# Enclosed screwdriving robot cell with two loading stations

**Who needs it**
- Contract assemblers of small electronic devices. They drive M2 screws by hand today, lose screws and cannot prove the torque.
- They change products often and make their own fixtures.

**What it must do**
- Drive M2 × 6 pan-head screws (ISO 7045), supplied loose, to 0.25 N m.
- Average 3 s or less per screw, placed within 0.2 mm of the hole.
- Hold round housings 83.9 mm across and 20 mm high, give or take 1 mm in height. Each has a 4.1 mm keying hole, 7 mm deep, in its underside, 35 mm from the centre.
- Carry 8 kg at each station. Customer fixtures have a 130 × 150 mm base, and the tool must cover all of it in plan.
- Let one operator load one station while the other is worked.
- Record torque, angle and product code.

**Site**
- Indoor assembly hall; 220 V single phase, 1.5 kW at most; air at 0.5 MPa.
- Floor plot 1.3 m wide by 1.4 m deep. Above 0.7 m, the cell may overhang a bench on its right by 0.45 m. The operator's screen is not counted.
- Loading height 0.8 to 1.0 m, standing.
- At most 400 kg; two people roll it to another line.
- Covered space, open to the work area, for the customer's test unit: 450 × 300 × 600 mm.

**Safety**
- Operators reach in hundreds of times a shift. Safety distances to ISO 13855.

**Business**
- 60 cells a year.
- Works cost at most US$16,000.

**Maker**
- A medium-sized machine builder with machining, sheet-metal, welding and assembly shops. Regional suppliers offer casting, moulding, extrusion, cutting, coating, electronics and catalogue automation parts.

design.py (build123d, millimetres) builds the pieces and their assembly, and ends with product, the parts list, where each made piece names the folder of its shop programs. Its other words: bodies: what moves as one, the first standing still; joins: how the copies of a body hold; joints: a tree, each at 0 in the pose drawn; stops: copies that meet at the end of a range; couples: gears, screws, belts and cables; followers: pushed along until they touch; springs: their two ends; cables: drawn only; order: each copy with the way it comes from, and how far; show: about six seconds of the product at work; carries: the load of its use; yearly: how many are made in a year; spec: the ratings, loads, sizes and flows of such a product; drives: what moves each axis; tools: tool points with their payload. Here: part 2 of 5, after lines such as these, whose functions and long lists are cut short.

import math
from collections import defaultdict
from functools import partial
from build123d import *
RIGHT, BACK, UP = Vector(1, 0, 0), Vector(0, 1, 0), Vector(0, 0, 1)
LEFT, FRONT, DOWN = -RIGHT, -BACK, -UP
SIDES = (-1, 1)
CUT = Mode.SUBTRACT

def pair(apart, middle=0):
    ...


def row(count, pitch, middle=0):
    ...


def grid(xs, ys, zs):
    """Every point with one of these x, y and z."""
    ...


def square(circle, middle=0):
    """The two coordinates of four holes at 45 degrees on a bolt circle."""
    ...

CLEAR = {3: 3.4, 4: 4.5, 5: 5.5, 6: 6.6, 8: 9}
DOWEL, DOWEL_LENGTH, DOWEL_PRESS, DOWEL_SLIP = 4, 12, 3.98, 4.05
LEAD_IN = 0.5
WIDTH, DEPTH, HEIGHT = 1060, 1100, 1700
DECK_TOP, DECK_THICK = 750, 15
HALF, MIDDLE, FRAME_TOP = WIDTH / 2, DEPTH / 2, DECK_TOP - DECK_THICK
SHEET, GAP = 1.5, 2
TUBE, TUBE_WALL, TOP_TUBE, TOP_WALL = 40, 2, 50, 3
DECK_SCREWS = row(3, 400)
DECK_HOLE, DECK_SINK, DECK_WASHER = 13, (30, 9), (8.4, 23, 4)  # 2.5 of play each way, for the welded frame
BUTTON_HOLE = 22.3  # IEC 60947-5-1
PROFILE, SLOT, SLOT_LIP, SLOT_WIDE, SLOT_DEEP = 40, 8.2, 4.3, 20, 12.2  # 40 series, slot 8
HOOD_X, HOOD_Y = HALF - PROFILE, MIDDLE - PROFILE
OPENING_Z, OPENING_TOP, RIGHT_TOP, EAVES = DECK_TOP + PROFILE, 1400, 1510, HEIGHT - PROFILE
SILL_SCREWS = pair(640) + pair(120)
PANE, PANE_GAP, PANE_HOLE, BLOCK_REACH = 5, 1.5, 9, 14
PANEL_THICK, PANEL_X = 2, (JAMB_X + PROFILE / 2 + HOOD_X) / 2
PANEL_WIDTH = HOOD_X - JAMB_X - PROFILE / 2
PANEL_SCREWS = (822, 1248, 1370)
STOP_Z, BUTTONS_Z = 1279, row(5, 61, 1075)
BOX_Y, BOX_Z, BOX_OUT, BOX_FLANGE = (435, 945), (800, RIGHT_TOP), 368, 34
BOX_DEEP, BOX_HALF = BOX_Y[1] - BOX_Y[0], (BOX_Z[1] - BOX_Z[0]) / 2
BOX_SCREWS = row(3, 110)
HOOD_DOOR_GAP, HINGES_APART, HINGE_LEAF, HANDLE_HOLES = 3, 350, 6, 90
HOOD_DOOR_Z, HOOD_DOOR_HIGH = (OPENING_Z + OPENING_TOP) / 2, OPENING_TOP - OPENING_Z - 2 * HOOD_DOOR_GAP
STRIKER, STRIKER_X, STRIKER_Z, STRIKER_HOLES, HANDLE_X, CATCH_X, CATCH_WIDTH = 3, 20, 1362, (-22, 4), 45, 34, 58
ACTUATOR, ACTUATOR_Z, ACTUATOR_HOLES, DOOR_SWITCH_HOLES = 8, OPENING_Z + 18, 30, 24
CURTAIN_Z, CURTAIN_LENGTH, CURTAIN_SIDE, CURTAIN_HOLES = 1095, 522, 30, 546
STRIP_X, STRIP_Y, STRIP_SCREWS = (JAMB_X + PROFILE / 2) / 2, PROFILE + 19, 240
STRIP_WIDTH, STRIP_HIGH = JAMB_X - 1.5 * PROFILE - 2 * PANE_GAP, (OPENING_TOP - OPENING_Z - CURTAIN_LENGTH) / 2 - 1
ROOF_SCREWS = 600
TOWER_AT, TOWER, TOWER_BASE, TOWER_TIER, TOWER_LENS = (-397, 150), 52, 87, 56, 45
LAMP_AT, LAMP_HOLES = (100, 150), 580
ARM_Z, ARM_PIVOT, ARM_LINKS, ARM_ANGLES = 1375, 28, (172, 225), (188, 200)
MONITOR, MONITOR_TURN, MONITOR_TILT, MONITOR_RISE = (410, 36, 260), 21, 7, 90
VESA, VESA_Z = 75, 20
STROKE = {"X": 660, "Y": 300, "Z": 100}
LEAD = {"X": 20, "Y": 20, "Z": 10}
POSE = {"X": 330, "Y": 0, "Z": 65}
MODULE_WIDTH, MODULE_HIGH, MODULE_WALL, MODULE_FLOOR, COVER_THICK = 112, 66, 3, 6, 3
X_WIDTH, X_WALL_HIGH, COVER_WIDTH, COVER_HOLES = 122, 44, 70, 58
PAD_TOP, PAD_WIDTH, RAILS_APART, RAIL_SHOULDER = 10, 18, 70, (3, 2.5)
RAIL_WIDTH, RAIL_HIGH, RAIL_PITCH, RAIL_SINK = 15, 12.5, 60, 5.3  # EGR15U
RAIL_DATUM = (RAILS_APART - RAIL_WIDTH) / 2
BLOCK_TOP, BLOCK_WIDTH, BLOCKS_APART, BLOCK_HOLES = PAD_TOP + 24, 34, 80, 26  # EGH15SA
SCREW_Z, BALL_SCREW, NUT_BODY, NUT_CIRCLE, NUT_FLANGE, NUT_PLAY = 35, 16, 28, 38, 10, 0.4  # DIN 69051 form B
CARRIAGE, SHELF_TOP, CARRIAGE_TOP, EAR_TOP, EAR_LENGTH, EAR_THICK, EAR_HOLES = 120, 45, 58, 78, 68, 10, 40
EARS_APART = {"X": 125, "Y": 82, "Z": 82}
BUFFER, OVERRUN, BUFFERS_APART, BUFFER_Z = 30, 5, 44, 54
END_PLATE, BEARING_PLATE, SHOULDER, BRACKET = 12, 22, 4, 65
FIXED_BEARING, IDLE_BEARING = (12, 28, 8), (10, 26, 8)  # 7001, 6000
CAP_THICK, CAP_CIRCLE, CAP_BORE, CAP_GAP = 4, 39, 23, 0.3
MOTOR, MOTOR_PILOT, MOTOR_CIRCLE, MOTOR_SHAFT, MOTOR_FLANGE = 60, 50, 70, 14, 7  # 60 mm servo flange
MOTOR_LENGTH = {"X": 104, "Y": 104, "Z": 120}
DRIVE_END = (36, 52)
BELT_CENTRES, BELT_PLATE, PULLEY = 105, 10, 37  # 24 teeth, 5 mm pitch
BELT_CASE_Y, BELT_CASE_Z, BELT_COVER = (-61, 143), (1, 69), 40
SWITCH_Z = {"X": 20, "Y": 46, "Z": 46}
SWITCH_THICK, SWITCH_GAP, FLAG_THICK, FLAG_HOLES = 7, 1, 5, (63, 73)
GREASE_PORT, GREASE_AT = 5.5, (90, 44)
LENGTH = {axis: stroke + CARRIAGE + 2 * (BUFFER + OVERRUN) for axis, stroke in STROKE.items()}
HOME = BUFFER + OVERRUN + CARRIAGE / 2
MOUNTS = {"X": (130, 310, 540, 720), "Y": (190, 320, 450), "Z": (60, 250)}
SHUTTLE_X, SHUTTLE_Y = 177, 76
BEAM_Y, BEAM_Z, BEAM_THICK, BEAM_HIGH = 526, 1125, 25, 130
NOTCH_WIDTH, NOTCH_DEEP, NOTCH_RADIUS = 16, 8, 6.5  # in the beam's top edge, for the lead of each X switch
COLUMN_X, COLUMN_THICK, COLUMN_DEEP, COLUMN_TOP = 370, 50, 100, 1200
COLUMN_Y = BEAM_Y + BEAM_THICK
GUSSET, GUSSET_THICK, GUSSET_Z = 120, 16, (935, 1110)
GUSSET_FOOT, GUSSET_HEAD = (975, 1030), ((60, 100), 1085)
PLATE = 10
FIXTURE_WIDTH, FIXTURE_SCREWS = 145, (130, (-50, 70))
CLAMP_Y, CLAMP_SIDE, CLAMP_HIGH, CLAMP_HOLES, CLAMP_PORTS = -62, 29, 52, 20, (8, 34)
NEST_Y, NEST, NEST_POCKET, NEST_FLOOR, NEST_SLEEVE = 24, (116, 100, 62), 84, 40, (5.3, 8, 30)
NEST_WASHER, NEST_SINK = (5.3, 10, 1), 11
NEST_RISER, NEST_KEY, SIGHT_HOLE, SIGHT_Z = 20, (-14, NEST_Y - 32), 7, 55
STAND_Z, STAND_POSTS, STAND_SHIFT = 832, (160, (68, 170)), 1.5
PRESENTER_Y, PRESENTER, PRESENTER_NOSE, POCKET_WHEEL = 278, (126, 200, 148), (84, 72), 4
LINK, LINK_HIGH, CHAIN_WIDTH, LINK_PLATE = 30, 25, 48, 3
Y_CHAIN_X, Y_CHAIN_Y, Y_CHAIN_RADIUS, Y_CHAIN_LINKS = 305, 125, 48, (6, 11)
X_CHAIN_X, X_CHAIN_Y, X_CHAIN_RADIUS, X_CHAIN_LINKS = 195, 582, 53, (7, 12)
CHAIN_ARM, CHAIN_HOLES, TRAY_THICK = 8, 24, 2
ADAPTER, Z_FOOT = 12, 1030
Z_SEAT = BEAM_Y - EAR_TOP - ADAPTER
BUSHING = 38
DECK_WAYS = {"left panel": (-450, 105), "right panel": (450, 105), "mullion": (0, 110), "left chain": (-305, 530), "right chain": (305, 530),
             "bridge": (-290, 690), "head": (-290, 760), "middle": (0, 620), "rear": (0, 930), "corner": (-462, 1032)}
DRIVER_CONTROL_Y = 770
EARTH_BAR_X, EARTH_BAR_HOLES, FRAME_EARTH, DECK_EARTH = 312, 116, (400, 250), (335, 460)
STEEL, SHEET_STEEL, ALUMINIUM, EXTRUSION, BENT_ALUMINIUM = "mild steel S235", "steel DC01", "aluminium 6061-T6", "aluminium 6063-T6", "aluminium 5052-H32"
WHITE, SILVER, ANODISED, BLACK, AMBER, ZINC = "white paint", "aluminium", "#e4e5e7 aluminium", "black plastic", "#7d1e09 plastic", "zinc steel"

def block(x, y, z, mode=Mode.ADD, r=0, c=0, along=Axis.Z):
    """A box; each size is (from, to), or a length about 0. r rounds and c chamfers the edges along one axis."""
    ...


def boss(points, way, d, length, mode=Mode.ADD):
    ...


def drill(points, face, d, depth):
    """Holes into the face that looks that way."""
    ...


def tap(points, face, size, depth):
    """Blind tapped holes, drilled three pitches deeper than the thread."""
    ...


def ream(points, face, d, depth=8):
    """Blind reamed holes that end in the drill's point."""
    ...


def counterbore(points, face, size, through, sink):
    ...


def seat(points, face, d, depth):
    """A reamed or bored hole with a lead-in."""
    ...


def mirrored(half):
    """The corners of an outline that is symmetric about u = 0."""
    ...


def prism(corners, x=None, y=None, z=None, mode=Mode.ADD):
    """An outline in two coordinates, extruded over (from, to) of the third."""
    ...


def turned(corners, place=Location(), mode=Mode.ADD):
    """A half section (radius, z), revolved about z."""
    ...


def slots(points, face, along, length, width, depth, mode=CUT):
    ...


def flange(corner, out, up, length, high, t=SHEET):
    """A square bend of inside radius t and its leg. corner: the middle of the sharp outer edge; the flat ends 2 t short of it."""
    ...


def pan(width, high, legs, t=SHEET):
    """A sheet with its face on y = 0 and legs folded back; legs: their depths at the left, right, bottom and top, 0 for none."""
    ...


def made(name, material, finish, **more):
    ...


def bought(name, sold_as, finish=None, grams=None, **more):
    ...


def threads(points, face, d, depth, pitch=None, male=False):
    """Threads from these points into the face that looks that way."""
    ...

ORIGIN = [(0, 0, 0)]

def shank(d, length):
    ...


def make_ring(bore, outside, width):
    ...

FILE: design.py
# Each opening in its wall: x and z from and to, then the blocks along top and bottom (x) and along the sides (z)
OPENINGS = {
    "Front pane": (pair(2 * HOOD_X), (OPENING_TOP + PROFILE, EAVES), pair(870) + pair(318), (1550,)),
    "Left pane": (pair(2 * HOOD_Y), (OPENING_TOP + PROFILE, EAVES), row(4, 300), ()),
    "Right pane": (pair(2 * HOOD_Y), (RIGHT_TOP + PROFILE, EAVES), row(4, 300), (1605,)),
    "Side pane": ((PROFILE - HOOD_Y, BOX_Y[0] - PROFILE - MIDDLE), (OPENING_Z, RIGHT_TOP), (), row(3, 305, 1150)),
    "Narrow pane": ((BOX_Y[1] + PROFILE - MIDDLE, HOOD_Y), (OPENING_Z, RIGHT_TOP), (), pair(610, 1150)),
    "Button panel": (pair(PANEL_WIDTH, PANEL_X), (OPENING_Z, OPENING_TOP), (), PANEL_SCREWS),
}


def block_places(name):
    (left, right), (bottom, top), across, sides = OPENINGS[name]
    spots = [(x, bottom, 0) for x in across] + [(x, top, 180) for x in across] + [(left, z, 90) for z in sides] + [(right, z, -90) for z in sides]
    return [Pos(x, PROFILE / 2, z) * Rot(0, turn, 0) for x, z, turn in spots]


def pane_holes(name):
    return [tuple((place * Pos(0, -PROFILE / 2, BLOCK_REACH)).position) for place in block_places(name)]


def infill(name, thick, hole):
    (left, right), (bottom, top), *_ = OPENINGS[name]
    block((left + PANE_GAP, right - PANE_GAP), (0, thick), (bottom + PANE_GAP, top - PANE_GAP), r=1, along=Axis.Y)
    drill(pane_holes(name), FRONT, hole, thick)


def pane(name):
    with BuildPart() as sheet:
        infill(name, PANE, PANE_HOLE)
    return sheet.part


@made("Front pane", "acrylic", AMBER)
def make_front_pane():
    return pane("Front pane")


@made("Left pane", "acrylic", AMBER)
def make_left_pane():
    return pane("Left pane")


@made("Right pane", "acrylic", AMBER)
def make_right_pane():
    return pane("Right pane")


@made("Side pane", "acrylic", AMBER)
def make_side_pane():
    return pane("Side pane")


@made("Narrow pane", "acrylic", AMBER)
def make_narrow_pane():
    return pane("Narrow pane")


@made("Button panel", SHEET_STEEL, WHITE)
def make_button_panel():
    with BuildPart() as panel:
        infill("Button panel", PANEL_THICK, 4)
        drill(grid(PANEL_X, 0, BUTTONS_Z + (STOP_Z,)), FRONT, BUTTON_HOLE, PANEL_THICK)
    return panel.part


def conduit_panel_screws(z):
    return grid(pair(40), PROFILE / 2, z)


@made("Conduit panel", SHEET_STEEL, WHITE)
def make_conduit_panel():
    """Screwed from inside, through its upper and lower legs."""
    high = OPENING_TOP - OPENING_Z
    with BuildPart() as panel:
        pan(PANEL_WIDTH - 2 * PANE_GAP, high, [0, 0, 30, 30], PANEL_THICK)
        drill((0, 0, STOP_Z - HOOD_DOOR_Z), FRONT, BUSHING, PANEL_THICK)
        drill(conduit_panel_screws(high / 2), UP, CLEAR[5], high)
    return panel.part


def make_grommet(wall, bore, membrane=0):
    with BuildPart() as grommet:
        neck = BUSHING / 2
        turned([(bore / 2, 3), (neck + 4, 3, 2), (neck + 4, 0), (neck, 0), (neck, -wall), (neck + 1.5, -wall), (neck - 1, -wall - 3), (bore / 2, -wall - 3)])
        if membrane:
            boss((0, 0, 3), DOWN, bore, membrane)
    return grommet.part


bought("Panel grommet", "rubber grommet 38 x 2", "black rubber", 10, material="rubber")(partial(make_grommet, PANEL_THICK, 20))
bought("Deck grommet", "split rubber membrane grommet 38 x 15 for several cables, IP54", "black rubber", 13, material="rubber")(partial(make_grommet, DECK_THICK, 31, 1))


@bought("Emergency stop button", "emergency stop button 22 mm, 40 mushroom, twist release, 2 NC, 24 V 3 A", "#b3202c plastic", 55, threads=threads([(0, 0, 2)], UP, 22, 16, 1, male=True))
def make_emergency_stop_button():
    with BuildPart() as switch:
        turned([(0, -42), (10, -42), (10, -14), (11, -14), (11, 2), (14.5, 2), (14.5, 14), (11, 14), (11, 20), (20, 22), (20, 31, 4), (0, 35)])
    return switch.part


@bought("Stop guard", "guard collar 58 for a 22 mm emergency stop", "#e3c81e plastic", 15)
def make_stop_guard():
    with BuildPart() as guard:
        turned([(BUTTON_HOLE / 2, 0), (26, 0), (29, 30), (26.5, 30), (23.5, 2), (BUTTON_HOLE / 2, 2)])
        prism(mirrored([(10, 14, 5), (19, 31)]), x=pair(70), mode=CUT)
    return guard.part


CURTAIN = "safety light curtain, type 4, 520 high, 24 V 3 W"


@bought("Light curtain", CURTAIN, "#e0ae12 paint", 480)
def make_light_curtain():
    with BuildPart() as bar:
        block((-11, 19), (3, 3 + CURTAIN_SIDE), CURTAIN_LENGTH - 24, r=2)
        block((16, 19), (7, CURTAIN_SIDE - 1), CURTAIN_LENGTH, CUT)
        block(20, (0, 3), CURTAIN_HOLES + 18)
        drill(grid(0, 0, pair(CURTAIN_HOLES)), FRONT, CLEAR[5], 3)
    return bar.part


@bought("Curtain window", CURTAIN, BLACK, 60)
def make_curtain_window():
    with BuildPart() as window:
        block((16, 19), (7, CURTAIN_SIDE - 1), CURTAIN_LENGTH)
        for side in SIDES:
            block((-11, 19), (3, 3 + CURTAIN_SIDE), pair(12, side * (CURTAIN_LENGTH / 2 - 6)), r=2)
    return window.part


def strip_screws(z):
    return grid(pair(STRIP_SCREWS), PROFILE / 2, z)


@made("Curtain strip", SHEET_STEEL, WHITE)
def make_curtain_strip():
    """Closes the opening below the curtains, in the plane of their beams; turned over, it closes the one above."""
    with BuildPart() as strip:
        pan(STRIP_WIDTH, STRIP_HIGH, [24, 24, 54, 0])
        drill(grid(pair(STRIP_SCREWS), STRIP_Y - PROFILE / 2, -STRIP_HIGH / 2), DOWN, CLEAR[5], SHEET)
    return strip.part


def hinge_screws(half):
    return grid(half - PROFILE / 2, PANE, [HOOD_DOOR_Z + middle + z for middle in pair(HINGES_APART) for z in pair(26)])


def actuator_screws(side):
    return grid(pair(ACTUATOR_HOLES, side * CATCH_X), 0, ACTUATOR_Z)


def hood_door(half):
    """Hinged at +x; turned round, it is the other door of its wall."""
    with BuildPart() as door:
        block((HOOD_DOOR_GAP / 2, half - HOOD_DOOR_GAP), (0, PANE), pair(HOOD_DOOR_HIGH, HOOD_DOOR_Z), r=2, along=Axis.Y)
        drill(hinge_screws(half) + grid(HANDLE_X, PANE, pair(HANDLE_HOLES, HOOD_DOOR_Z)), BACK, 6.5, PANE)
        drill(grid(STRIKER_X, PANE, [STRIKER_Z + z for z in STRIKER_HOLES]), BACK, 3.6, PANE)
        drill(actuator_screws(1), FRONT, 5, PANE)
    return door.part


@made("Left hood door", "acrylic", AMBER)
def make_left_hood_door():
    return hood_door(HOOD_Y)


@made("Rear hood door", "acrylic", AMBER)
def make_rear_hood_door():
    return hood_door(HOOD_X)


HINGE = "zinc hinge 50 x 68 for slot 8, opens 180 degrees"


@bought("Hinge frame leaf", HINGE, "chrome", 55)
def make_hinge_frame_leaf():
    with BuildPart() as leaf:
        block((0, 34), (-HINGE_LEAF, 0), 50, r=3, along=Axis.Y)
        boss((0, -HINGE_LEAF, -25), UP, 2 * HINGE_LEAF - 1, 50)
        block(2 * HINGE_LEAF + 5, 30, 24.2, CUT)
        boss((0, -HINGE_LEAF, -25), UP, 5, 50)
        for z in pair(36):
            block(pair(SLOT - 0.4, PROFILE / 2), (0, 2), pair(6, z))
        counterbore((PROFILE / 2, -HINGE_LEAF, 0), FRONT, 5, HINGE_LEAF, HINGE_LEAF / 2)
    return leaf.part


@bought("Hinge door leaf", HINGE, "chrome", 45, threads=threads(grid(-PROFILE / 2, 0, pair(26)), BACK, 5, HINGE_LEAF))
def make_hinge_door_leaf():
    with BuildPart() as leaf:
        block((-34, -HINGE_LEAF - 1), (-HINGE_LEAF, 0), 50, r=3, along=Axis.Y)
        block((-HINGE_LEAF - 1, 0), (-HINGE_LEAF, -0.5), 24)
        boss((0, -HINGE_LEAF, -12), UP, 2 * HINGE_LEAF - 1, 24)
        boss((0, -HINGE_LEAF, -12), UP, 5.1, 24, CUT)
        drill(grid(-PROFILE / 2, 0, pair(26)), BACK, 5, HINGE_LEAF)
    return leaf.part


@bought("Door handle", "bow handle 90 with M5 inserts", BLACK, 30, threads=threads(grid(0, 0, pair(HANDLE_HOLES)), BACK, 5, 8))
def make_door_handle():
    with BuildPart() as handle:
        prism([(0, -53), (-34, -53, 12), (-34, 53, 12), (0, 53), (0, 37), (-25, 37, 6), (-25, -37, 6), (0, -37)], x=pair(16))
        drill(grid(0, 0, pair(HANDLE_HOLES)), BACK, 5, 8)
    return handle.part


@made("Striker plate", SHEET_STEEL, ZINC)
def make_striker_plate():
    """Its head covers both poles of the catch; turned round, it fits the other door."""
    reach, top = CATCH_X + CATCH_WIDTH / 2 - 1 - STRIKER_X, OPENING_TOP - 2 - STRIKER_Z
    with BuildPart() as plate:
        prism([(-14, -34, 2), (14, -34, 2), (14, top - 15, 2), (reach, top - 15, 2), (reach, top, 2), (-14, top, 2)], y=(0, STRIKER))
        drill(grid(0, 0, STRIKER_HOLES), FRONT, 3, STRIKER)
    return plate.part


@bought("Magnet catch", "magnet door catch 25 N for slot 8, with 24 V reed switch", "white plastic", 45)
def make_magnet_catch():
    with BuildPart() as catch:
        block(CATCH_WIDTH, (PANE + STRIKER, PROFILE + 4), (-15, 0), r=2, along=Axis.Y)
        prism(mirrored([(10, 0), (17, 16), (17, 30, 4)]), y=(PROFILE, PROFILE + 4))
        drill((0, PROFILE, PROFILE / 2), FRONT, CLEAR[5], 4)
    return catch.part


@bought("Door switch", "coded RFID safety switch, two channels, PL e, with 18 N magnet latch, 24 V 1 W", "grey plastic", 80)
def make_door_switch():
    """On the sill, it holds the door's lower corner; as the weaker of the two latches it lets go first."""
    with BuildPart() as switch:
        block(CATCH_WIDTH, (PANE + ACTUATOR, 35), (0, 28), r=2)
        counterbore(grid(pair(DOOR_SWITCH_HOLES), PROFILE / 2, 28), UP, 5, 28, 25)
    return switch.part


@bought("Door actuator", "coded actuator with magnet for the RFID safety switch", "grey plastic", 25, threads=threads(grid(pair(ACTUATOR_HOLES), 0, 0), FRONT, 4, 6))
def make_door_actuator():
    with BuildPart() as actuator:
        block(CATCH_WIDTH - 8, (0, ACTUATOR), 20, r=2, along=Axis.Y)
        drill(grid(pair(ACTUATOR_HOLES), 0, 0), FRONT, 4, 6)
    return actuator.part


def box_screws(y):
    return grid(pair(BOX_DEEP + PROFILE), y, BOX_SCREWS)


@made("Side box shell", SHEET_STEEL, WHITE)
def make_side_box_shell():
    with BuildPart() as shell:
        pan(BOX_DEEP, BOX_HALF - 1, [BOX_OUT - 2 * SHEET] * 2 + [0, 0])
        for side in SIDES:
            flange((side * (BOX_DEEP / 2 - SHEET), BOX_OUT, 0), BACK, RIGHT * side, BOX_HALF - 1, BOX_FLANGE)
        drill(box_screws(BOX_OUT), BACK, 6.5, SHEET)
    return shell.part


def box_lid(brim):
    with BuildPart() as lid:
        pan(BOX_DEEP, BOX_OUT, [0, 0, brim, 0])
    return lid.part


@made("Side box top", SHEET_STEEL, WHITE)
def make_side_box_top():
    return box_lid(PROFILE)


@made("Side box bottom", SHEET_STEEL, WHITE)
def make_side_box_bottom():
    return box_lid(12)


def roof_screws(z):
    return grid(pair(ROOF_SCREWS), pair(DEPTH - PROFILE, MIDDLE), z), grid(pair(WIDTH - PROFILE), pair(ROOF_SCREWS, MIDDLE), z)


def tower_holes(z):
    return grid(square(54), square(54), z)


@made("Roof", SHEET_STEEL, WHITE)
def make_roof():
    with BuildPart() as roof:
        block(WIDTH - PROFILE / 2, pair(DEPTH - PROFILE / 2, MIDDLE), (0, SHEET), r=3)
        drill(sum(roof_screws(0), []), DOWN, 6.5, SHEET)
        with Locations(TOWER_AT):
            drill(tower_holes(0), DOWN, CLEAR[4], SHEET)
            drill(ORIGIN, DOWN, 16, SHEET)
        with Locations(LAMP_AT):
            drill(grid(pair(LAMP_HOLES), 0, 0), DOWN, 5, SHEET)
    return roof.part


TOWER_LIGHT = "LED tower light, red, amber and green, 24 V 5 W"


@bought("Tower light", TOWER_LIGHT, "white plastic", 260, threads=threads(tower_holes(0), DOWN, 4, 7))
def make_tower_light():
    with BuildPart() as tower:
        turned([(5, 0), (35, 0), (35, 7), (12, 9), (12, 36), (TOWER / 2 - 2, 42), (TOWER / 2, 52), (TOWER / 2, 260, 4), (0, 260), (0, 40), (5, 40)])
        for k in range(3):
            low = TOWER_BASE + k * TOWER_TIER
            turned([(20, low), (TOWER, low), (TOWER, low + TOWER_LENS), (20, low + TOWER_LENS)], mode=CUT)
        drill(tower_holes(0), DOWN, 4, 9)
    return tower.part


for _name, _colour in (("Green lens", "#0f9648"), ("Amber lens", "#d98a1c"), ("Red lens", "#a81f35")):
    bought(_name, TOWER_LIGHT, f"{_colour} plastic", 25)(partial(make_ring, 40, TOWER, TOWER_LENS))


@bought("Work light", "LED bar lamp 600, 24 V 12 W", "white plastic", 300, threads=threads(grid(pair(LAMP_HOLES), 0, 0), UP, 4, 8))
def make_work_light():
    with BuildPart() as lamp:
        prism(mirrored([(16, 0), (16, -32, 14)]), x=pair(LAMP_HOLES + 20))
        drill(grid(pair(LAMP_HOLES), 0, 0), UP, 4, 8)
    return lamp.part


# ---------------------------------------------------------------- monitor

MONITOR_ARM = "monitor arm with two torque hinges and a VESA 75 ball head, 10 kg"
ARM_SCREWS, ARM_TIE = pair(100), 85
READER_X, READER_HOLES = 55, pair(16, MONITOR[2] / 2 - 22)


@bought("Arm bracket", MONITOR_ARM, SILVER, 220)
def make_arm_bracket():
    with BuildPart() as bracket:
        block((ARM_PIVOT - 6, ARM_PIVOT), 36, 120, r=4, along=Axis.X)
        prism([(ARM_PIVOT - 6, -16), (-16, -16, 15), (-16, 16, 15), (ARM_PIVOT - 6, 16)], z=(-37, -2))
        boss((0, 0, -2), UP, 12, 30)
        boss((0, 0, 27.1), UP, 20, 2)
        drill(grid(ARM_PIVOT, 0, ARM_SCREWS), RIGHT, CLEAR[5], 6)
    return bracket.part


@bought("Inner arm link", MONITOR_ARM, SILVER, 330)
def make_inner_arm_link():
    length = ARM_LINKS[0]
    with BuildPart() as link:
        slots([(length / 2, 0, 27)], UP, RIGHT, length + 30, 30, 29, Mode.ADD)
        drill((0, 0, 27), UP, 12.05, 29)
        for y in pair(28):  # cable channel
            prism([(32, -2), (58, -20), (128, -20), (138, -2)], y=pair(2, y))
        block(pair(32, ARM_TIE), 30, (-20, -18.5))
        turned([(0, 27), (13, 27), (13, 35), (6, 35), (6, 57.1), (10, 57.1), (10, 59), (0, 59)], Pos(length, 0, 0))
    return link.part


@bought("Cable tie", "nylon cable tie 3.6 x 200", BLACK, 1)
def make_cable_tie():
    with BuildPart() as tie:
        block(3.6, 32.4, (-21.2, 28.2), r=1.2, along=Axis.X)
        block(6, (8, 14), (27, 32))
        block(6, 30, (-20, 27), CUT)
    return tie.part


@bought("Outer arm link", MONITOR_ARM, SILVER, 380)
def make_outer_arm_link():
    length = ARM_LINKS[1]
    with BuildPart() as link:
        slots([(length / 2, 0, 57)], UP, RIGHT, length + 30, 30, 22, Mode.ADD)
        drill((0, 0, 57), UP, 12.05, 22)
        boss((length, 0, 57), UP, 12, MONITOR_RISE - 57)
        with Locations((length, 0, MONITOR_RISE)):
            Sphere(13)
    return link.part


@bought("Arm head", MONITOR_ARM, SILVER, 200)
def make_arm_head():
    with BuildPart() as head:
        block(95, (-40, -36), pair(95, VESA_Z), r=8, along=Axis.Y)
        boss((0, -36, 0), BACK, 34, 42)
        Sphere(13.03, mode=CUT)
        block(18, (-11, 10), (-20, 0), CUT)
        drill(grid(pair(VESA), -36, pair(VESA, VESA_Z)), BACK, CLEAR[4], 4)
    return head.part


SCREEN = "touch monitor 17.3 inch, 24 V 20 W, VESA 75"
MONITOR_HOLES = grid(pair(VESA), 0, pair(VESA, VESA_Z)) + grid(READER_X, 0, READER_HOLES)


@bought("Monitor", SCREEN, BLACK, 2700, threads=threads(MONITOR_HOLES, BACK, 4, 8))
def make_monitor():
    width, thick, high = MONITOR
    with BuildPart() as monitor:
        block(width, (-thick, 0), high, r=8, along=Axis.Y)
        chamfer(monitor.faces().sort_by(Axis.Y)[-1].edges(), 6)
        block(width - 44, (-thick, 1 - thick), high - 44, CUT)
        drill(MONITOR_HOLES, BACK, 4, 8)
    return monitor.part


@bought("Monitor screen", SCREEN, "#474c63 plastic", 300)
def make_monitor_screen():
    width, thick, high = MONITOR
    with BuildPart() as screen:
        block(width - 44, (0.3 - thick, 1 - thick), high - 44)
    return screen.part


@bought("Code reader", "fixed code reader on a swivel bracket, USB 5 V 2 W", BLACK, 140)
def make_code_reader():
    top = MONITOR[2] / 2
    with BuildPart() as reader:
        block(26, (0, 4), (top - 40, top + 4))
        block(26, (-14, 4), (top + 1, top + 24), r=4)
        block(38, (-20, 6), (top + 24, top + 33), r=4)
        boss((0, -7, top + 33), UP, 24, 7)
        block(34, (-36, 4), (top + 40, top + 68), r=2, along=Axis.Y)
        block(26, (-36, -35), (top + 45, top + 63), CUT)
        drill(grid(0, 0, READER_HOLES), FRONT, CLEAR[4], 4)
    return reader.part


# ---------------------------------------------------------------- linear modules


def rail_holes(axis, z):
    return grid(row((LENGTH[axis] + 10) // RAIL_PITCH, RAIL_PITCH, LENGTH[axis] / 2), pair(RAILS_APART), z)


def mount_holes(axis, z):
    return grid(MOUNTS[axis], pair(30), z)


def mount_dowels(axis, z):
    return grid((MOUNTS[axis][0], MOUNTS[axis][-1]), 0, z)


def end_screws(axis, x):
    beads = grid(x, pair(X_WIDTH - 8), X_WALL_HIGH - 4) if axis == "X" else grid(x, pair(MODULE_WIDTH - 10), MODULE_HIGH - 5)
    return grid(x, pair(RAILS_APART + 9), PAD_TOP / 2) + beads


def end_dowels(x):
    return grid(x, pair(RAILS_APART - 9), PAD_TOP / 2)


def buffer_holes(x):
    return grid(x, pair(BUFFERS_APART), BUFFER_Z)


def stud_buffer_holes():
    return grid(0, pair(RAILS_APART + 6), SHELF_TOP - 5)


def switch_holes(axis, y):
    """Lower limit, home and upper limit."""
    near, far = HOME + EAR_LENGTH / 2, HOME + EAR_LENGTH / 2 + FLAG_THICK
    return grid((near - OVERRUN, far + 4 * OVERRUN, far + STROKE[axis] + OVERRUN), y, SWITCH_Z[axis])


def cover_holes(x, z):
    return grid(x, pair(COVER_HOLES), z)


def ear_holes(axis, z):
    return grid(pair(EAR_HOLES), pair(EARS_APART[axis]), z)


def ear_dowels(axis, z):
    return grid(0, pair(EARS_APART[axis]), z)


def round_screw(x, circle, y=0):
    return grid(x, square(circle, y), square(circle, SCREW_Z))


def base_section(axis, stock=0):
    """Each rail is pushed against the shoulder beside its pad; stock is left on both for the mill."""
    outer, inner = MODULE_WIDTH / 2, MODULE_WIDTH / 2 - MODULE_WALL
    pad_in, pad_out, shoulder_top = RAIL_DATUM - RAIL_SHOULDER[0], (RAILS_APART + PAD_WIDTH) / 2, PAD_TOP + RAIL_SHOULDER[1]
    pad = [(pad_out, PAD_TOP + stock), (RAIL_DATUM + stock, PAD_TOP + stock), (RAIL_DATUM + stock, shoulder_top), (pad_in, shoulder_top)]
    if axis == "X":
        wall = [(outer, X_WALL_HIGH - 11), (X_WIDTH / 2, X_WALL_HIGH - 8), (X_WIDTH / 2, X_WALL_HIGH), (inner, X_WALL_HIGH)]
    else:
        groove = [(outer, 24), (outer - 0.8, 25), (outer, 26)]
        wall = groove + [(outer, MODULE_HIGH - 1), (outer - 1, MODULE_HIGH), (outer - 8.4, MODULE_HIGH), (outer - 8.4, MODULE_HIGH - 9), (inner, MODULE_HIGH - 13)]
    return mirrored([(outer, 0), *wall, (inner, MODULE_FLOOR), (pad_out, MODULE_FLOOR), *pad, (pad_in, MODULE_FLOOR)])


def module_base(axis):
    with BuildPart() as base:
        prism(base_section(axis), x=(0, LENGTH[axis]))
        drill(rail_holes(axis, PAD_TOP), UP, 4, PAD_TOP)
        drill(mount_holes(axis, MODULE_FLOOR), UP, CLEAR[6], MODULE_FLOOR)
        drill(mount_dowels(axis, MODULE_FLOOR), UP, DOWEL_SLIP, MODULE_FLOOR)
        for x, face in ((0, LEFT), (LENGTH[axis], RIGHT)):
            tap(end_screws(axis, x), face, 4, 10)
            ream(end_dowels(x), face, DOWEL_PRESS)
        for side in {"X": (-1,), "Y": (1,), "Z": SIDES}[axis]:
            drill(switch_holes(axis, side * MODULE_WIDTH / 2), BACK * side, 3, MODULE_WALL)
        for side in {"X": (), "Y": (-1,), "Z": (1,)}[axis]:  # a grease gun's needle reaches the ball screw here
            drill((GREASE_AT[0], side * MODULE_WIDTH / 2, GREASE_AT[1]), BACK * side, GREASE_PORT, MODULE_WALL)
    return base.part


@made("X base", EXTRUSION, SILVER)
def make_x_base():
    return module_base("X")


@made("Y base", EXTRUSION, SILVER)
def make_y_base():
    return module_base("Y")


@made("Z base", EXTRUSION, SILVER)
def make_z_base():
    return module_base("Z")


def cover_section(axis):
    edge, top = COVER_WIDTH / 2, MODULE_HIGH + COVER_THICK
    if axis == "X":
        return mirrored([(edge, MODULE_HIGH), (edge + 20, MODULE_HIGH - 6), (edge + 20, top - 6), (edge, top)])
    return mirrored([(edge, MODULE_HIGH), (edge, top)])


def cover_ends(axis):
    return (-END_PLATE / 2, LENGTH[axis] + END_PLATE / 2)


def module_cover(axis):
    with BuildPart() as cover:
        prism(cover_section(axis), x=(-END_PLATE, LENGTH[axis] + BEARING_PLATE - 1))
        drill(cover_holes(cover_ends(axis), MODULE_HIGH + COVER_THICK), UP, 3.8, COVER_THICK)
    return cover.part


@made("X cover", EXTRUSION, SILVER)
def make_x_cover():
    return module_cover("X")


@made("Y cover", EXTRUSION, SILVER)
def make_y_cover():
    return module_cover("Y")


@made("Z cover", EXTRUSION, SILVER)
def make_z_cover():
    return module_cover("Z")


def end_blank(axis, thick, out):
    """What both end plates share; x = 0 lies on the base, and out is the way of the outer face."""
    outer = thick * out.X
    if axis == "X":
        half = [(X_WIDTH / 2 + 1.5, 0), (X_WIDTH / 2 + 1.5, X_WALL_HIGH + 2), (COVER_WIDTH / 2 + 20, MODULE_HIGH - 7), (COVER_WIDTH / 2 - 1, MODULE_HIGH)]
    else:
        half = [(MODULE_WIDTH / 2, 0), (MODULE_WIDTH / 2, MODULE_HIGH, 4)]
    prism(mirrored(half), x=tuple(sorted((0, outer))))
    counterbore(end_screws(axis, outer), out, 4, thick, 4.5)
    drill(end_dowels(outer), out, DOWEL_SLIP, thick)
    tap(cover_holes(END_PLATE / 2 * out.X, MODULE_HIGH), UP, 3, 6)


def end_plate(axis):
    with BuildPart() as plate:
        end_blank(axis, END_PLATE, LEFT)
        counterbore(buffer_holes(-END_PLATE), LEFT, 4, END_PLATE, 4)
        drill(grid(-END_PLATE, pair(RAILS_APART - 3), 51), LEFT, CLEAR[3], END_PLATE)  # for oiling the rails
        seat((0, 0, SCREW_Z), RIGHT, IDLE_BEARING[1], IDLE_BEARING[2] + 1)
    return plate.part


def bearing_plate(axis):
    with BuildPart() as plate:
        end_blank(axis, BEARING_PLATE, RIGHT)
        seat((BEARING_PLATE, 0, SCREW_Z), RIGHT, FIXED_BEARING[1], BEARING_PLATE - SHOULDER)
        drill((BEARING_PLATE, 0, SCREW_Z), RIGHT, CAP_BORE, BEARING_PLATE)
        tap(round_screw(BEARING_PLATE, CAP_CIRCLE), RIGHT, 3, 7)
        tap(motor_holes(BEARING_PLATE), RIGHT, 5, 11)
        tap(stud_buffer_holes(), LEFT, 4, 9)
    return plate.part


def motor_holes(x, y=0):
    return round_screw(x, MOTOR_CIRCLE, y)


@made("End plate", ALUMINIUM, SILVER)
def make_end_plate():
    return end_plate("Y")


@made("X end plate", ALUMINIUM, SILVER)
def make_x_end_plate():
    return end_plate("X")


@made("Bearing plate", ALUMINIUM, SILVER)
def make_bearing_plate():
    return bearing_plate("Y")


@made("X bearing plate", ALUMINIUM, SILVER)
def make_x_bearing_plate():
    return bearing_plate("X")


CAP_RIM, CAP_SPIGOT, CAP_REACH = MOTOR_PILOT / 2 - 0.02, FIXED_BEARING[1] / 2 - 0.02, BEARING_PLATE + CAP_GAP - SHOULDER - 2 * FIXED_BEARING[2]
CAP_OUTSIDE = [(CAP_SPIGOT - LEAD_IN, -CAP_REACH), (CAP_SPIGOT, LEAD_IN - CAP_REACH), (CAP_SPIGOT, 0), (CAP_RIM, 0), (CAP_RIM, CAP_THICK - LEAD_IN), (CAP_RIM - LEAD_IN, CAP_THICK)]


@made("Bearing cap", ALUMINIUM, SILVER)
def make_bearing_cap():
    """Its spigot clamps the outer rings, and its rim centres the motor bracket."""
    with BuildPart() as ring:
        turned([(CAP_BORE / 2, -CAP_REACH), *CAP_OUTSIDE, (CAP_BORE / 2, CAP_THICK)])
        drill(grid(square(CAP_CIRCLE), square(CAP_CIRCLE), CAP_THICK), UP, CLEAR[3], CAP_THICK)
    return ring.part


@made("Motor bracket", ALUMINIUM, SILVER)
def make_motor_bracket():
    with BuildPart() as bracket:
        block((0, BRACKET), MOTOR, pair(MOTOR, SCREW_Z), c=2, along=Axis.X)
        seat((0, 0, SCREW_Z), LEFT, MOTOR_PILOT, BRACKET)
        seat((BRACKET, 0, SCREW_Z), RIGHT, MOTOR_PILOT, 1)
        drill(motor_holes(0), LEFT, CLEAR[5], BRACKET)
        block(pair(40, 34), 24, (SCREW_Z, SCREW_Z + MOTOR), CUT, r=7)  # window for the coupling's screws
    return bracket.part

def block_screws(z):
    """Inner and outer screws of the four guide blocks."""
    return [grid(pair(BLOCKS_APART), pair(RAILS_APART + side * BLOCK_HOLES), z) for side in SIDES]


def carriage_blank(axis):
    ear_in, ear_out = pair(EAR_THICK, EARS_APART[axis] / 2)
    keel = (RAILS_APART - BLOCK_WIDTH) / 2
    with BuildPart() as slide:
        prism(mirrored([(52, BLOCK_TOP), (52, SHELF_TOP), (36, SHELF_TOP), (36, CARRIAGE_TOP)]), x=pair(CARRIAGE))
        block(CARRIAGE, (0.5 - keel, keel), (16, BLOCK_TOP))  # one pair of blocks is pushed against the keel; the other follows its rail
        wing = [(CARRIAGE / 2, 36), (EAR_LENGTH / 2, 36, 6.5), (EAR_LENGTH / 2, ear_out)]
        prism(mirrored([(x, -y, *r) for x, y, *r in wing[::-1]] + wing), z=(SHELF_TOP, CARRIAGE_TOP))
        for side in SIDES:
            block(EAR_LENGTH, (side * ear_in, side * ear_out), (CARRIAGE_TOP, EAR_TOP))
    return slide.part


def carriage(axis):
    with BuildPart() as slide:
        add(carriage_blank(axis))
        counterbore(block_screws(CARRIAGE_TOP)[0], UP, 4, CARRIAGE_TOP - BLOCK_TOP, CARRIAGE_TOP - SHELF_TOP)
        drill(block_screws(SHELF_TOP)[1], UP, CLEAR[4], SHELF_TOP - BLOCK_TOP)
        seat((CARRIAGE / 2, 0, SCREW_Z), RIGHT, NUT_BODY + NUT_PLAY, 36)
        drill((CARRIAGE / 2, 0, SCREW_Z), RIGHT, BALL_SCREW + 3, CARRIAGE)
        tap(round_screw(CARRIAGE / 2, NUT_CIRCLE), RIGHT, 5, 11)
        tap(ear_holes(axis, EAR_TOP), UP, 5, 11)
        drill(ear_dowels(axis, EAR_TOP), UP, DOWEL_PRESS, 8)
        tap(flag_holes(axis, EAR_LENGTH / 2), RIGHT, 3, 6)
        if axis != "X":
            drill(grid(pair(20), -(EARS_APART[axis] + EAR_THICK) / 2, EAR_TOP - 10), FRONT, 3, EAR_THICK)  # spare threads
    return slide.part


def flag_holes(axis, x):
    return grid(x, EARS_APART[axis] / (-2 if axis == "X" else 2), FLAG_HOLES)


@made("Carriage", ALUMINIUM, SILVER)
def make_carriage():
    return carriage("Y")


@made("X carriage", ALUMINIUM, SILVER)
def make_x_carriage():
    return carriage("X")


@made("Switch flag", STEEL, ZINC)
def make_switch_flag():
    tip, (ear_in, ear_out) = MODULE_WIDTH / 2 + SWITCH_THICK + SWITCH_GAP, pair(EAR_THICK, EARS_APART["Y"] / 2)
    with BuildPart() as flag:
        prism([(ear_in, 58.5), (ear_out, 58.5), (ear_out, 69, 1), (tip, 69, 1), (tip, 50), (tip + 7, 50), (tip + 7, 77.5, 3), (ear_in, 77.5)], x=(0, FLAG_THICK))
        drill(flag_holes("Y", 0), LEFT, CLEAR[3], FLAG_THICK)
    return flag.part


@made("X switch flag", STEEL, ZINC)
def make_x_switch_flag():
    tip = -MODULE_WIDTH / 2 - SWITCH_THICK - SWITCH_GAP
    with BuildPart() as flag:
        prism([(-57, 77.5), (-57, 54), (tip, 47), (tip, 24), (tip - 7, 24), (tip - 7, 77.5, 3)], x=(0, FLAG_THICK))
        drill(flag_holes("X", 0), LEFT, CLEAR[3], FLAG_THICK)
    return flag.part


def belt_cover_screws(side, out=0):
    return grid(BELT_PLATE / 2, pair(150, sum(BELT_CASE_Y) / 2), BELT_CASE_Z[side > 0] + side * out)


@made("Belt plate", ALUMINIUM, SILVER)
def make_belt_plate():
    """Carries the X motor under the module; the slots tension the belt."""
    with BuildPart() as plate:
        block((0, BELT_PLATE), BELT_CASE_Y, BELT_CASE_Z, c=1, along=Axis.X)
        seat((0, 0, SCREW_Z), LEFT, MOTOR_PILOT, BELT_PLATE)
        drill(motor_holes(0), LEFT, CLEAR[5], BELT_PLATE)
        slots([(0, BELT_CENTRES, SCREW_Z)], LEFT, BACK, MOTOR_PILOT + 4.2, MOTOR_PILOT + 0.2, BELT_PLATE)
        slots(motor_holes(0, BELT_CENTRES), LEFT, BACK, CLEAR[5] + 4, CLEAR[5], BELT_PLATE)
        tap(belt_cover_screws(-1), DOWN, 3, 8)
    return plate.part


@made("Belt cover", BENT_ALUMINIUM, SILVER)
def make_belt_cover():
    length, width = BELT_CASE_Y[1] - BELT_CASE_Y[0] + 2 * SHEET + 1, BELT_CASE_Z[1] - BELT_CASE_Z[0] + 2 * SHEET + 1
    with BuildPart() as cover:
        pan(length, width, [BELT_COVER] * 4)
        drill(grid(pair(150), BELT_COVER - BELT_PLATE / 2, -width / 2), DOWN, CLEAR[3], SHEET)
    return cover.part


def rail_section(play=0):
    half, top = RAIL_WIDTH / 2 + play, RAIL_HIGH + play
    return mirrored([(half, 0), (half, 5), (half - 1.5, 6.5), (half - 1.5, 8), (half, 9.5), (half, top)])


def make_guide_rail(axis):
    holes = [(x, 0, z) for x, y, z in rail_holes(axis, RAIL_HIGH) if y > 0]
    with BuildPart() as rail:
        prism(rail_section(), x=(5, LENGTH[axis] - 5))
        drill(holes, UP, CLEAR[4], RAIL_HIGH)
        drill(holes, UP, 7.5, RAIL_SINK)
    return rail.part


@bought("Guide block", "linear guide block EGH15SA, size 15, with wipers", "steel", 90, threads=threads(grid(0, pair(BLOCK_HOLES), 24), UP, 4, 6))
def make_guide_block():
    with BuildPart() as runner:
        block(23, BLOCK_WIDTH, (4.5, 24))
        block(39, 33, (5, 23), c=1, along=Axis.X)
        prism(rail_section(0.03), x=pair(40), mode=CUT)
        drill(grid(0, pair(BLOCK_HOLES), 24), UP, 4, 6)
    return runner.part


def make_ball_screw(axis):
    end = LENGTH[axis]
    with BuildPart() as screw:
        boss((0, 0, -IDLE_BEARING[2]), UP, IDLE_BEARING[0], IDLE_BEARING[2] + end + DRIVE_END[1])
        chamfer(screw.edges().filter_by(GeomType.CIRCLE), LEAD_IN)
        boss(ORIGIN, DOWN, IDLE_BEARING[0] + 0.01, IDLE_BEARING[2] - 1)  # m5 seat
        boss(ORIGIN, UP, FIXED_BEARING[0], end + DRIVE_END[0])
        boss((0, 0, 1), UP, BALL_SCREW, end + SHOULDER - 1)
    return screw.part


def make_ball_nut():
    with BuildPart() as nut:
        boss(ORIGIN, RIGHT, 48, NUT_FLANGE)
        block(100, 100, 40, Mode.INTERSECT)
        boss(ORIGIN, LEFT, NUT_BODY, 34)
        drill((NUT_FLANGE, 0, 0), RIGHT, BALL_SCREW + 0.1, 44)
        drill(grid(0, square(NUT_CIRCLE), square(NUT_CIRCLE)) + grid(0, pair(NUT_CIRCLE), 0), LEFT, CLEAR[5], NUT_FLANGE)
    return nut.part


for _axis, _end in LENGTH.items():
    _sold_as = f"ball screw 16 x {LEAD[_axis]} C7, lead {LEAD[_axis]} mm, {_end + 60} long, ends machined, with flanged nut"
    bought(f"{_axis} guide rail", f"linear guide rail EGR15U, size 15, {_end - 10} long", "steel", round(1.25 * _end))(partial(make_guide_rail, _axis))
    bought(f"{_axis} ball screw", _sold_as, "steel", round(1.45 * _end), threads=threads([(0, 0, _end + DRIVE_END[0])], UP, 12, 15, 1, male=True))(partial(make_ball_screw, _axis))
    bought(f"{_axis} ball nut", _sold_as, "steel", 190)(make_ball_nut)

bought("Idle bearing inner ring", "BEARING 6000")(partial(make_ring, IDLE_BEARING[0], 15.1, IDLE_BEARING[2]))
bought("Idle bearing outer ring", "BEARING 6000")(partial(make_ring, 15.2, *IDLE_BEARING[1:]))
bought("Fixed bearing inner ring", "angular contact ball bearing 7001, sealed, 12 x 28 x 8", "steel", 7)(partial(make_ring, FIXED_BEARING[0], 17.1, FIXED_BEARING[2]))
bought("Fixed bearing outer ring", "angular contact ball bearing 7001, sealed, 12 x 28 x 8", "steel", 15)(partial(make_ring, 17.2, *FIXED_BEARING[1:]))


@bought("Bearing locknut", "bearing locknut RN12, M12 x 1, with collar and locking screw", "blackened steel", 20, threads=threads([(0, 0, 14)], UP, 12, 8, 1))
def make_bearing_locknut():
    with BuildPart() as nut:
        boss(ORIGIN, UP, 16.5, 7)
        block(19, 19, (7, 14), c=4)
        boss(ORIGIN, UP, 12, 14, CUT)
        boss(ORIGIN, UP, 12.2, 6, CUT)
    return nut.part


@bought("Coupling", "clamp coupling, disc type, 32 x 36, bores 10 and 14, 6 N m", SILVER, 65)
def make_coupling():
    with BuildPart() as hub:
        turned([(5, 0), (16, 0), (16, 13), (13, 13), (13, 23), (16, 23), (16, 36), (MOTOR_SHAFT / 2, 36), (MOTOR_SHAFT / 2, 17), (5, 17)])
        for z in (0, 25):
            block((0, 16), 1, (z, z + 11), CUT)
            drill((11, 16, z + 5.5), BACK, 6, 12)
    return hub.part


SERVO = "AC servo motor 220 V 400 W 1.27 N m 3000 rpm, 60 flange, 17-bit encoder"
BRAKE_SERVO = "AC servo motor 220 V 200 W 0.64 N m 3000 rpm, 60 flange, 17-bit encoder, 24 V brake 1.3 N m"


def make_servo_motor(length, stack):
    """The flange lies on x = 0, and the shaft points to -x."""
    with BuildPart() as motor:
        block((MOTOR_FLANGE, length - 22), MOTOR, MOTOR)
        with Locations(*grid(0, pair(MOTOR), pair(MOTOR))):
            block((0, length), 22, 22, CUT, r=5, along=Axis.X)
        block((0, MOTOR_FLANGE), MOTOR, MOTOR, c=2, along=Axis.X)
        boss(ORIGIN, LEFT, MOTOR_PILOT - 0.02, 3)
        boss((length - 22, 0, 0), RIGHT, 54, 22)  # encoder cap
        for x in (length - 40, length - 12):
            block(pair(18, x), (24, 42), 20, r=2, along=Axis.Y)  # keyed power and encoder sockets
        drill(grid(0, square(MOTOR_CIRCLE), square(MOTOR_CIRCLE)), LEFT, CLEAR[5], MOTOR_FLANGE)
        drill((-3, 0, 0), LEFT, MOTOR_SHAFT + 0.1, stack + 30)
        drill((13.5, 0, 0), LEFT, 31, stack + 1)
    return motor.part


def make_servo_rotor(stack):
    with BuildPart() as rotor:
        boss((-30, 0, 0), RIGHT, MOTOR_SHAFT, stack + 56)
        chamfer(rotor.edges().filter_by(GeomType.CIRCLE), LEAD_IN)
        boss((14, 0, 0), RIGHT, 30, stack)
    return rotor.part


bought("Servo motor", SERVO, "black paint", 1000)(partial(make_servo_motor, MOTOR_LENGTH["Y"], 45))
bought("Servo rotor", SERVO, "steel", 300)(partial(make_servo_rotor, 45))
bought("Brake servo motor", BRAKE_SERVO, "black paint", 1100)(partial(make_servo_motor, MOTOR_LENGTH["Z"], 25))
bought("Brake servo rotor", BRAKE_SERVO, "steel", 200)(partial(make_servo_rotor, 25))


@bought("Pulley", "timing pulley 24 teeth 5M with keyless clamp bush, bore 10", SILVER, 50)
def make_pulley(bore=10):
    with BuildPart() as wheel:
        turned([(bore / 2, 0), (22, 0), (22, 2), (PULLEY / 2, 2), (PULLEY / 2, 14), (22, 14), (22, 16), (bore / 2, 16)])
    return wheel.part


bought("Motor pulley", "timing pulley 24 teeth 5M with keyless clamp bush, bore 14", SILVER, 48)(partial(make_pulley, MOTOR_SHAFT))


@bought("Belt", "toothed belt HTD 330-5M, 10 wide", "black rubber", 14, material="rubber")
def make_belt():
    with BuildPart() as belt:
        slots([(0, BELT_CENTRES / 2, 0)], LEFT, BACK, BELT_CENTRES + PULLEY + 4, PULLEY + 4, 10, Mode.ADD)
        slots([(0, BELT_CENTRES / 2, 0)], LEFT, BACK, BELT_CENTRES + PULLEY, PULLEY, 10)
    return belt.part


@bought("Buffer", f"urethane buffer 12 x {BUFFER} with M4 insert", "black rubber", 5, threads=threads(ORIGIN, DOWN, 4, 10))
def make_buffer():
    with BuildPart() as buffer:
        turned([(2, 0), (6, 0), (5, BUFFER, 1), (0, BUFFER), (0, 10), (2, 10)])
    return buffer.part


@bought("Stud buffer", f"urethane buffer 12 x {BUFFER} with M4 stud", "black rubber", 6, threads=threads(ORIGIN, UP, 4, 8, male=True))
def make_stud_buffer():
    with BuildPart() as buffer:
        turned(shank(4, 8) + [(6, 0), (5, BUFFER, 1), (0, BUFFER)])
    return buffer.part


@bought("Axis switch", "inductive proximity switch GX-F12A 24 V, for home and limits", BLACK, 15)
def make_axis_switch():
    with BuildPart() as switch:
        block(12, (0, SWITCH_THICK), (-14, 12), r=1, along=Axis.Y)
        drill(ORIGIN, FRONT, CLEAR[3], SWITCH_THICK)
    return switch.part


# ---------------------------------------------------------------- deck and bridge

X_PLACE = Plane((LENGTH["X"] / 2, BEAM_Y, BEAM_Z), x_dir=LEFT, z_dir=FRONT).location
Y_PLACES = {side: Plane((side * SHUTTLE_X, SHUTTLE_Y, DECK_TOP), x_dir=BACK, z_dir=UP).location for side in SIDES}
Z_PLACE = Plane((0, Z_SEAT, Z_FOOT), x_dir=UP, z_dir=FRONT).location
X_CHAIN_PLACE = Pos(X_CHAIN_X, X_CHAIN_Y, COLUMN_TOP + TRAY_THICK) * Rot(0, 0, 180)
Y_CHAIN_PLACES = {side: Pos(side * Y_CHAIN_X, Y_CHAIN_Y, DECK_TOP) * Rot(0, 0, 90) for side in SIDES}


def moved(place, points):
    return [tuple(round(v, 3) for v in (place * Pos(p)).position) for p in points]


def on_carriage(axis, place):
    return place * Pos(HOME + POSE[axis], 0, 0)


def chain_holes(links, z):
    return grid((links - 0.5) * LINK, pair(CHAIN_HOLES), z)


def column_screws(z):
    return grid(pair(26), pair(70, COLUMN_DEEP / 2), z)


def column_dowels(z):
    return grid(0, pair(36, COLUMN_DEEP / 2), z)


def deck_screws(z):
    edge = SHEET + TUBE / 2
    return grid(DECK_SCREWS, (edge, DEPTH - edge), z) + grid(pair(WIDTH - 2 * edge), [MIDDLE + y for y in DECK_SCREWS], z)


def sill_screws(z):
    return grid(pair(WIDTH - PROFILE), [MIDDLE + y for y in SILL_SCREWS], z)


def stand_posts(z):
    return grid(pair(STAND_POSTS[0]), [PRESENTER_Y + y for y in STAND_POSTS[1]], z)


@made("Deck", ALUMINIUM, "#8d8f94 aluminium")
def make_deck():
    with BuildPart() as deck:
        block(WIDTH, (0, DEPTH), (FRAME_TOP, DECK_TOP), r=3)
        drill(deck_screws(DECK_TOP), UP, DECK_HOLE, DECK_THICK)
        drill(deck_screws(DECK_TOP), UP, *DECK_SINK)
        drill(sill_screws(DECK_TOP) + [(*DECK_EARTH, DECK_TOP)], UP, 5, DECK_THICK)
        drill(stand_posts(DECK_TOP), UP, CLEAR[6], DECK_THICK)
        drill(grid(0, pair(180, DRIVER_CONTROL_Y), DECK_TOP), UP, 5, DECK_THICK)
        drill([(x, y, DECK_TOP) for x, y in DECK_WAYS.values()], UP, BUSHING, DECK_THICK)
        for side in SIDES:
            drill(moved(Y_PLACES[side], mount_holes("Y", 0)), UP, 6, DECK_THICK)
            drill(moved(Y_PLACES[side], mount_dowels("Y", 0)), UP, DOWEL_PRESS, DECK_THICK)
            tap(moved(Y_CHAIN_PLACES[side], chain_holes(Y_CHAIN_LINKS[1], 0)), UP, 4, 9)
            with Locations((side * COLUMN_X, COLUMN_Y)):
                drill(column_screws(DECK_TOP), UP, CLEAR[8], DECK_THICK)
                drill(column_dowels(DECK_TOP), UP, DOWEL_PRESS, DECK_THICK)
    return deck.part


bought("Deck washer", "hardened clamping washer 8.4 x 23 x 4 to DIN 6340", "blackened steel", 11)(partial(make_ring, *DECK_WASHER))
BEAM_SCREWS, BEAM_DOWEL = row(3, 46, BEAM_Z), BEAM_Z - 23
TRAY_SCREWS = (pair(26), 76)


@made("Column", ALUMINIUM, SILVER)
def make_column():
    with BuildPart() as column:
        block(COLUMN_THICK, (0, COLUMN_DEEP), (DECK_TOP, COLUMN_TOP))
        tap(column_screws(DECK_TOP), DOWN, 8, 17)
        ream(column_dowels(DECK_TOP), DOWN, DOWEL_SLIP)
        tap(grid(0, 0, BEAM_SCREWS), FRONT, 8, 16)
        ream((0, 0, BEAM_DOWEL), FRONT, DOWEL_PRESS)
        tap(grid(*TRAY_SCREWS, COLUMN_TOP), UP, 5, 10)
        drill(grid(COLUMN_THICK / 2, GUSSET_THICK / 2, GUSSET_FOOT), RIGHT, CLEAR[6], COLUMN_THICK)
    return column.part


@made("Gusset", ALUMINIUM, SILVER)
def make_gusset():
    low, high = GUSSET_Z
    with BuildPart() as gusset:
        prism([(0, low), (8, low), (GUSSET, low + GUSSET), (GUSSET, high), (0, high)], y=pair(GUSSET_THICK))
        tap(grid(0, 0, GUSSET_FOOT), LEFT, 6, 12)
        drill(grid(GUSSET_HEAD[0], GUSSET_THICK / 2, GUSSET_HEAD[1]), BACK, CLEAR[6], GUSSET_THICK)
    return gusset.part


def gusset_screws(y):
    return grid([side * (COLUMN_X - COLUMN_THICK / 2 - x) for side in SIDES for x in GUSSET_HEAD[0]], y, GUSSET_HEAD[1])


def x_switches():
    return moved(X_PLACE, switch_holes("X", -(MODULE_WIDTH + SWITCH_THICK) / 2))


@made("Beam", ALUMINIUM, SILVER)
def make_beam():
    with BuildPart() as beam:
        block(LENGTH["X"], (BEAM_Y, COLUMN_Y), pair(BEAM_HIGH, BEAM_Z))
        for x, _, _ in x_switches():
            block(pair(NOTCH_WIDTH, x), (BEAM_Y, COLUMN_Y), pair(2 * NOTCH_DEEP, BEAM_Z + BEAM_HIGH / 2), CUT, r=NOTCH_RADIUS, along=Axis.Y)
        counterbore(grid(pair(2 * COLUMN_X), BEAM_Y, BEAM_SCREWS), FRONT, 8, BEAM_THICK, 9)
        drill(grid(pair(2 * COLUMN_X), BEAM_Y, BEAM_DOWEL), FRONT, DOWEL_SLIP, BEAM_THICK)
        tap(moved(X_PLACE, mount_holes("X", 0)), FRONT, 6, 12)
        ream(moved(X_PLACE, mount_dowels("X", 0)), FRONT, DOWEL_PRESS)
        tap(gusset_screws(COLUMN_Y), BACK, 6, 12)
    return beam.part


X_TRAY_WIDTH = 92
X_TRAY_Y = COLUMN_Y + X_TRAY_WIDTH / 2


@made("Chain tray", BENT_ALUMINIUM, ANODISED)
def make_chain_tray():
    with BuildPart() as tray:
        pan(LENGTH["X"], X_TRAY_WIDTH, [0, 0, 26, 26], TRAY_THICK)
        for x in pair(2 * COLUMN_X):
            drill(grid([x + dx for dx in TRAY_SCREWS[0]], 0, X_TRAY_WIDTH / 2 - TRAY_SCREWS[1]), FRONT, 6, TRAY_THICK)
        drill([(x, 0, X_TRAY_Y - y) for x, y, _ in moved(X_CHAIN_PLACE, chain_holes(X_CHAIN_LINKS[1], 0))], FRONT, CLEAR[4], TRAY_THICK)
    return tray.part


def link_plates(joints, inner):
    """Side plates from joint to joint, stepped in and out by turns."""
    places = [Pos((a + b) / 2) * Rot(0, -math.degrees(math.atan2((b - a).Z, (b - a).X)), 0) for a, b in zip(joints, joints[1:])]
    with Locations(*[place * Pos(0, side * (inner + 1 + k % 2), 0) for k, place in enumerate(places) for side in SIDES]):
        block(LINK + 12, 2, LINK_HIGH - 0.4, c=7, along=Axis.Y)
    return places


def link_bars(places, inner):
    with Locations(*[place * Pos(0, 0, z) for place in places for z in pair(LINK_HIGH - 3)]):
        block(16, 2 * inner + 3, 2.4)


def end_link(links, z, inner):
    block(pair(LINK - 6, (links - 0.5) * LINK), 2 * inner + 3, (z, z + 3))
    drill(chain_holes(links, z), DOWN, CLEAR[4], 3)


def make_chain_run(links):
    inner = CHAIN_WIDTH / 2 - 2 * LINK_PLATE - 0.2
    with BuildPart() as run:
        link_bars(link_plates([Vector(k * LINK, 0, LINK_HIGH / 2) for k in range(links + 1)], inner)[:-1], inner)
        end_link(links, 0, inner)
    return run.part


def make_chain_loop(radius, links):
    inner, low = CHAIN_WIDTH / 2 - LINK_PLATE, LINK_HIGH / 2
    bend = [Vector(-radius * math.sin(k * math.pi / 5), 0, low + radius - radius * math.cos(k * math.pi / 5)) for k in range(6)]
    joints = bend + [Vector(k * LINK, 0, low + 2 * radius) for k in range(1, links + 1)]
    with BuildPart() as loop:
        link_bars(link_plates(joints, inner)[1:-1], inner)
        end_link(links, 2 * radius, inner)
    return loop.part


for _axis, _radius, (_upper, _lower) in (("X", X_CHAIN_RADIUS, X_CHAIN_LINKS), ("Y", Y_CHAIN_RADIUS, Y_CHAIN_LINKS)):
    _sold_as = f"nylon drag chain 18 x 37, radius {_radius}, {_upper + _lower + 5} links, with end brackets"
    bought(f"{_axis} drag chain run", _sold_as, BLACK, 14 * _lower)(partial(make_chain_run, _lower))
    bought(f"{_axis} drag chain loop", _sold_as, BLACK, 14 * (_upper + 5))(partial(make_chain_loop, _radius, _upper))

# ---------------------------------------------------------------- fixtures, about the middle of the carriage's ears

SHUTTLE_MIDDLE = SHUTTLE_Y + HOME + POSE["Y"]
CHAIN_ARM_Y = Y_CHAIN_Y + (Y_CHAIN_LINKS[0] - 0.5) * LINK - SHUTTLE_MIDDLE
CHAIN_ARM_SCREWS = (45, 65)


def fixture_screws(z):
    return grid(pair(FIXTURE_SCREWS[0]), FIXTURE_SCREWS[1], z)


def fixture_dowels(z):
    return [(-FIXTURE_SCREWS[0] / 2, -20, z), (FIXTURE_SCREWS[0] / 2, 50, z)]


def nest_screws(z):
    return grid(pair(44), pair(44, NEST_Y), z)


def cylinder_screws(z):
    return [(x, CLAMP_Y + x, z) for x in pair(CLAMP_HOLES)]


@made("Shuttle plate", ALUMINIUM, ANODISED)
def make_shuttle_plate():
    with BuildPart() as plate:
        block(FIXTURE_WIDTH, (-76, CHAIN_ARM_Y + 14), (0, PLATE), c=2)
        counterbore(moved(Rot(0, 0, 90), ear_holes("Y", PLATE)), UP, 5, PLATE, 5.5)
        drill(moved(Rot(0, 0, 90), ear_dowels("Y", PLATE)), UP, DOWEL_SLIP, PLATE)
        drill(fixture_screws(PLATE) + grid([side * x for side in SIDES for x in CHAIN_ARM_SCREWS], CHAIN_ARM_Y, PLATE), UP, 5, PLATE)
        drill(fixture_dowels(PLATE), UP, DOWEL_PRESS, PLATE)
    return plate.part


@made("Fixture plate", ALUMINIUM, "#26292e aluminium")
def make_fixture_plate():
    with BuildPart() as plate:
        block(FIXTURE_WIDTH, (-82, 88), (0, PLATE), c=3)
        counterbore(fixture_screws(PLATE), UP, 5, PLATE, 5.5)
        drill(fixture_dowels(PLATE), UP, DOWEL_SLIP, PLATE)
        drill(nest_screws(PLATE), UP, 5, PLATE)
        drill(cylinder_screws(PLATE), UP, 3, PLATE)
    return plate.part


def nest_blank(low, high):
    block(NEST[0], pair(NEST[1], NEST_Y), (low, high), c=6)
    drill(nest_screws(low), DOWN, NEST_SLEEVE[1] + 0.1, high - low)


@made("Nest riser", "acetal (POM)", "#1b1d26 plastic")
def make_nest_riser():
    with BuildPart() as riser:
        nest_blank(0, NEST_RISER)
    return riser.part


SIGHT_AT = (CLAMP_HOLES / 2, NEST_Y - NEST[1] / 2, SIGHT_Z)


@made("Nest", "acetal (POM)", "#1b1d26 plastic")
def make_nest():
    width, _, high = NEST
    with BuildPart() as nest:
        nest_blank(NEST_RISER, high)
        seat((0, NEST_Y, high), UP, NEST_POCKET, high - NEST_FLOOR)
        block(width, pair(38, NEST_Y), (NEST_FLOOR, high), CUT)  # room for the fingers
        drill(nest_screws(NEST_FLOOR), UP, NEST_SINK, NEST_FLOOR - NEST_SLEEVE[2])
        ream((*NEST_KEY, NEST_FLOOR), UP, DOWEL_PRESS)  # its pin keys the work and takes the screws' torque
        drill(SIGHT_AT, FRONT, SIGHT_HOLE, 12)  # the work sensor looks through here
    return nest.part


bought("Nest sleeve", "steel compression limiter for M5, 8 x 30, length -0.1 to -0.2", ZINC, 7)(partial(make_ring, *NEST_SLEEVE))
bought("Nest washer", "ISO7089 M5")(partial(make_ring, *NEST_WASHER))  # it clamps the acetal round the sleeve
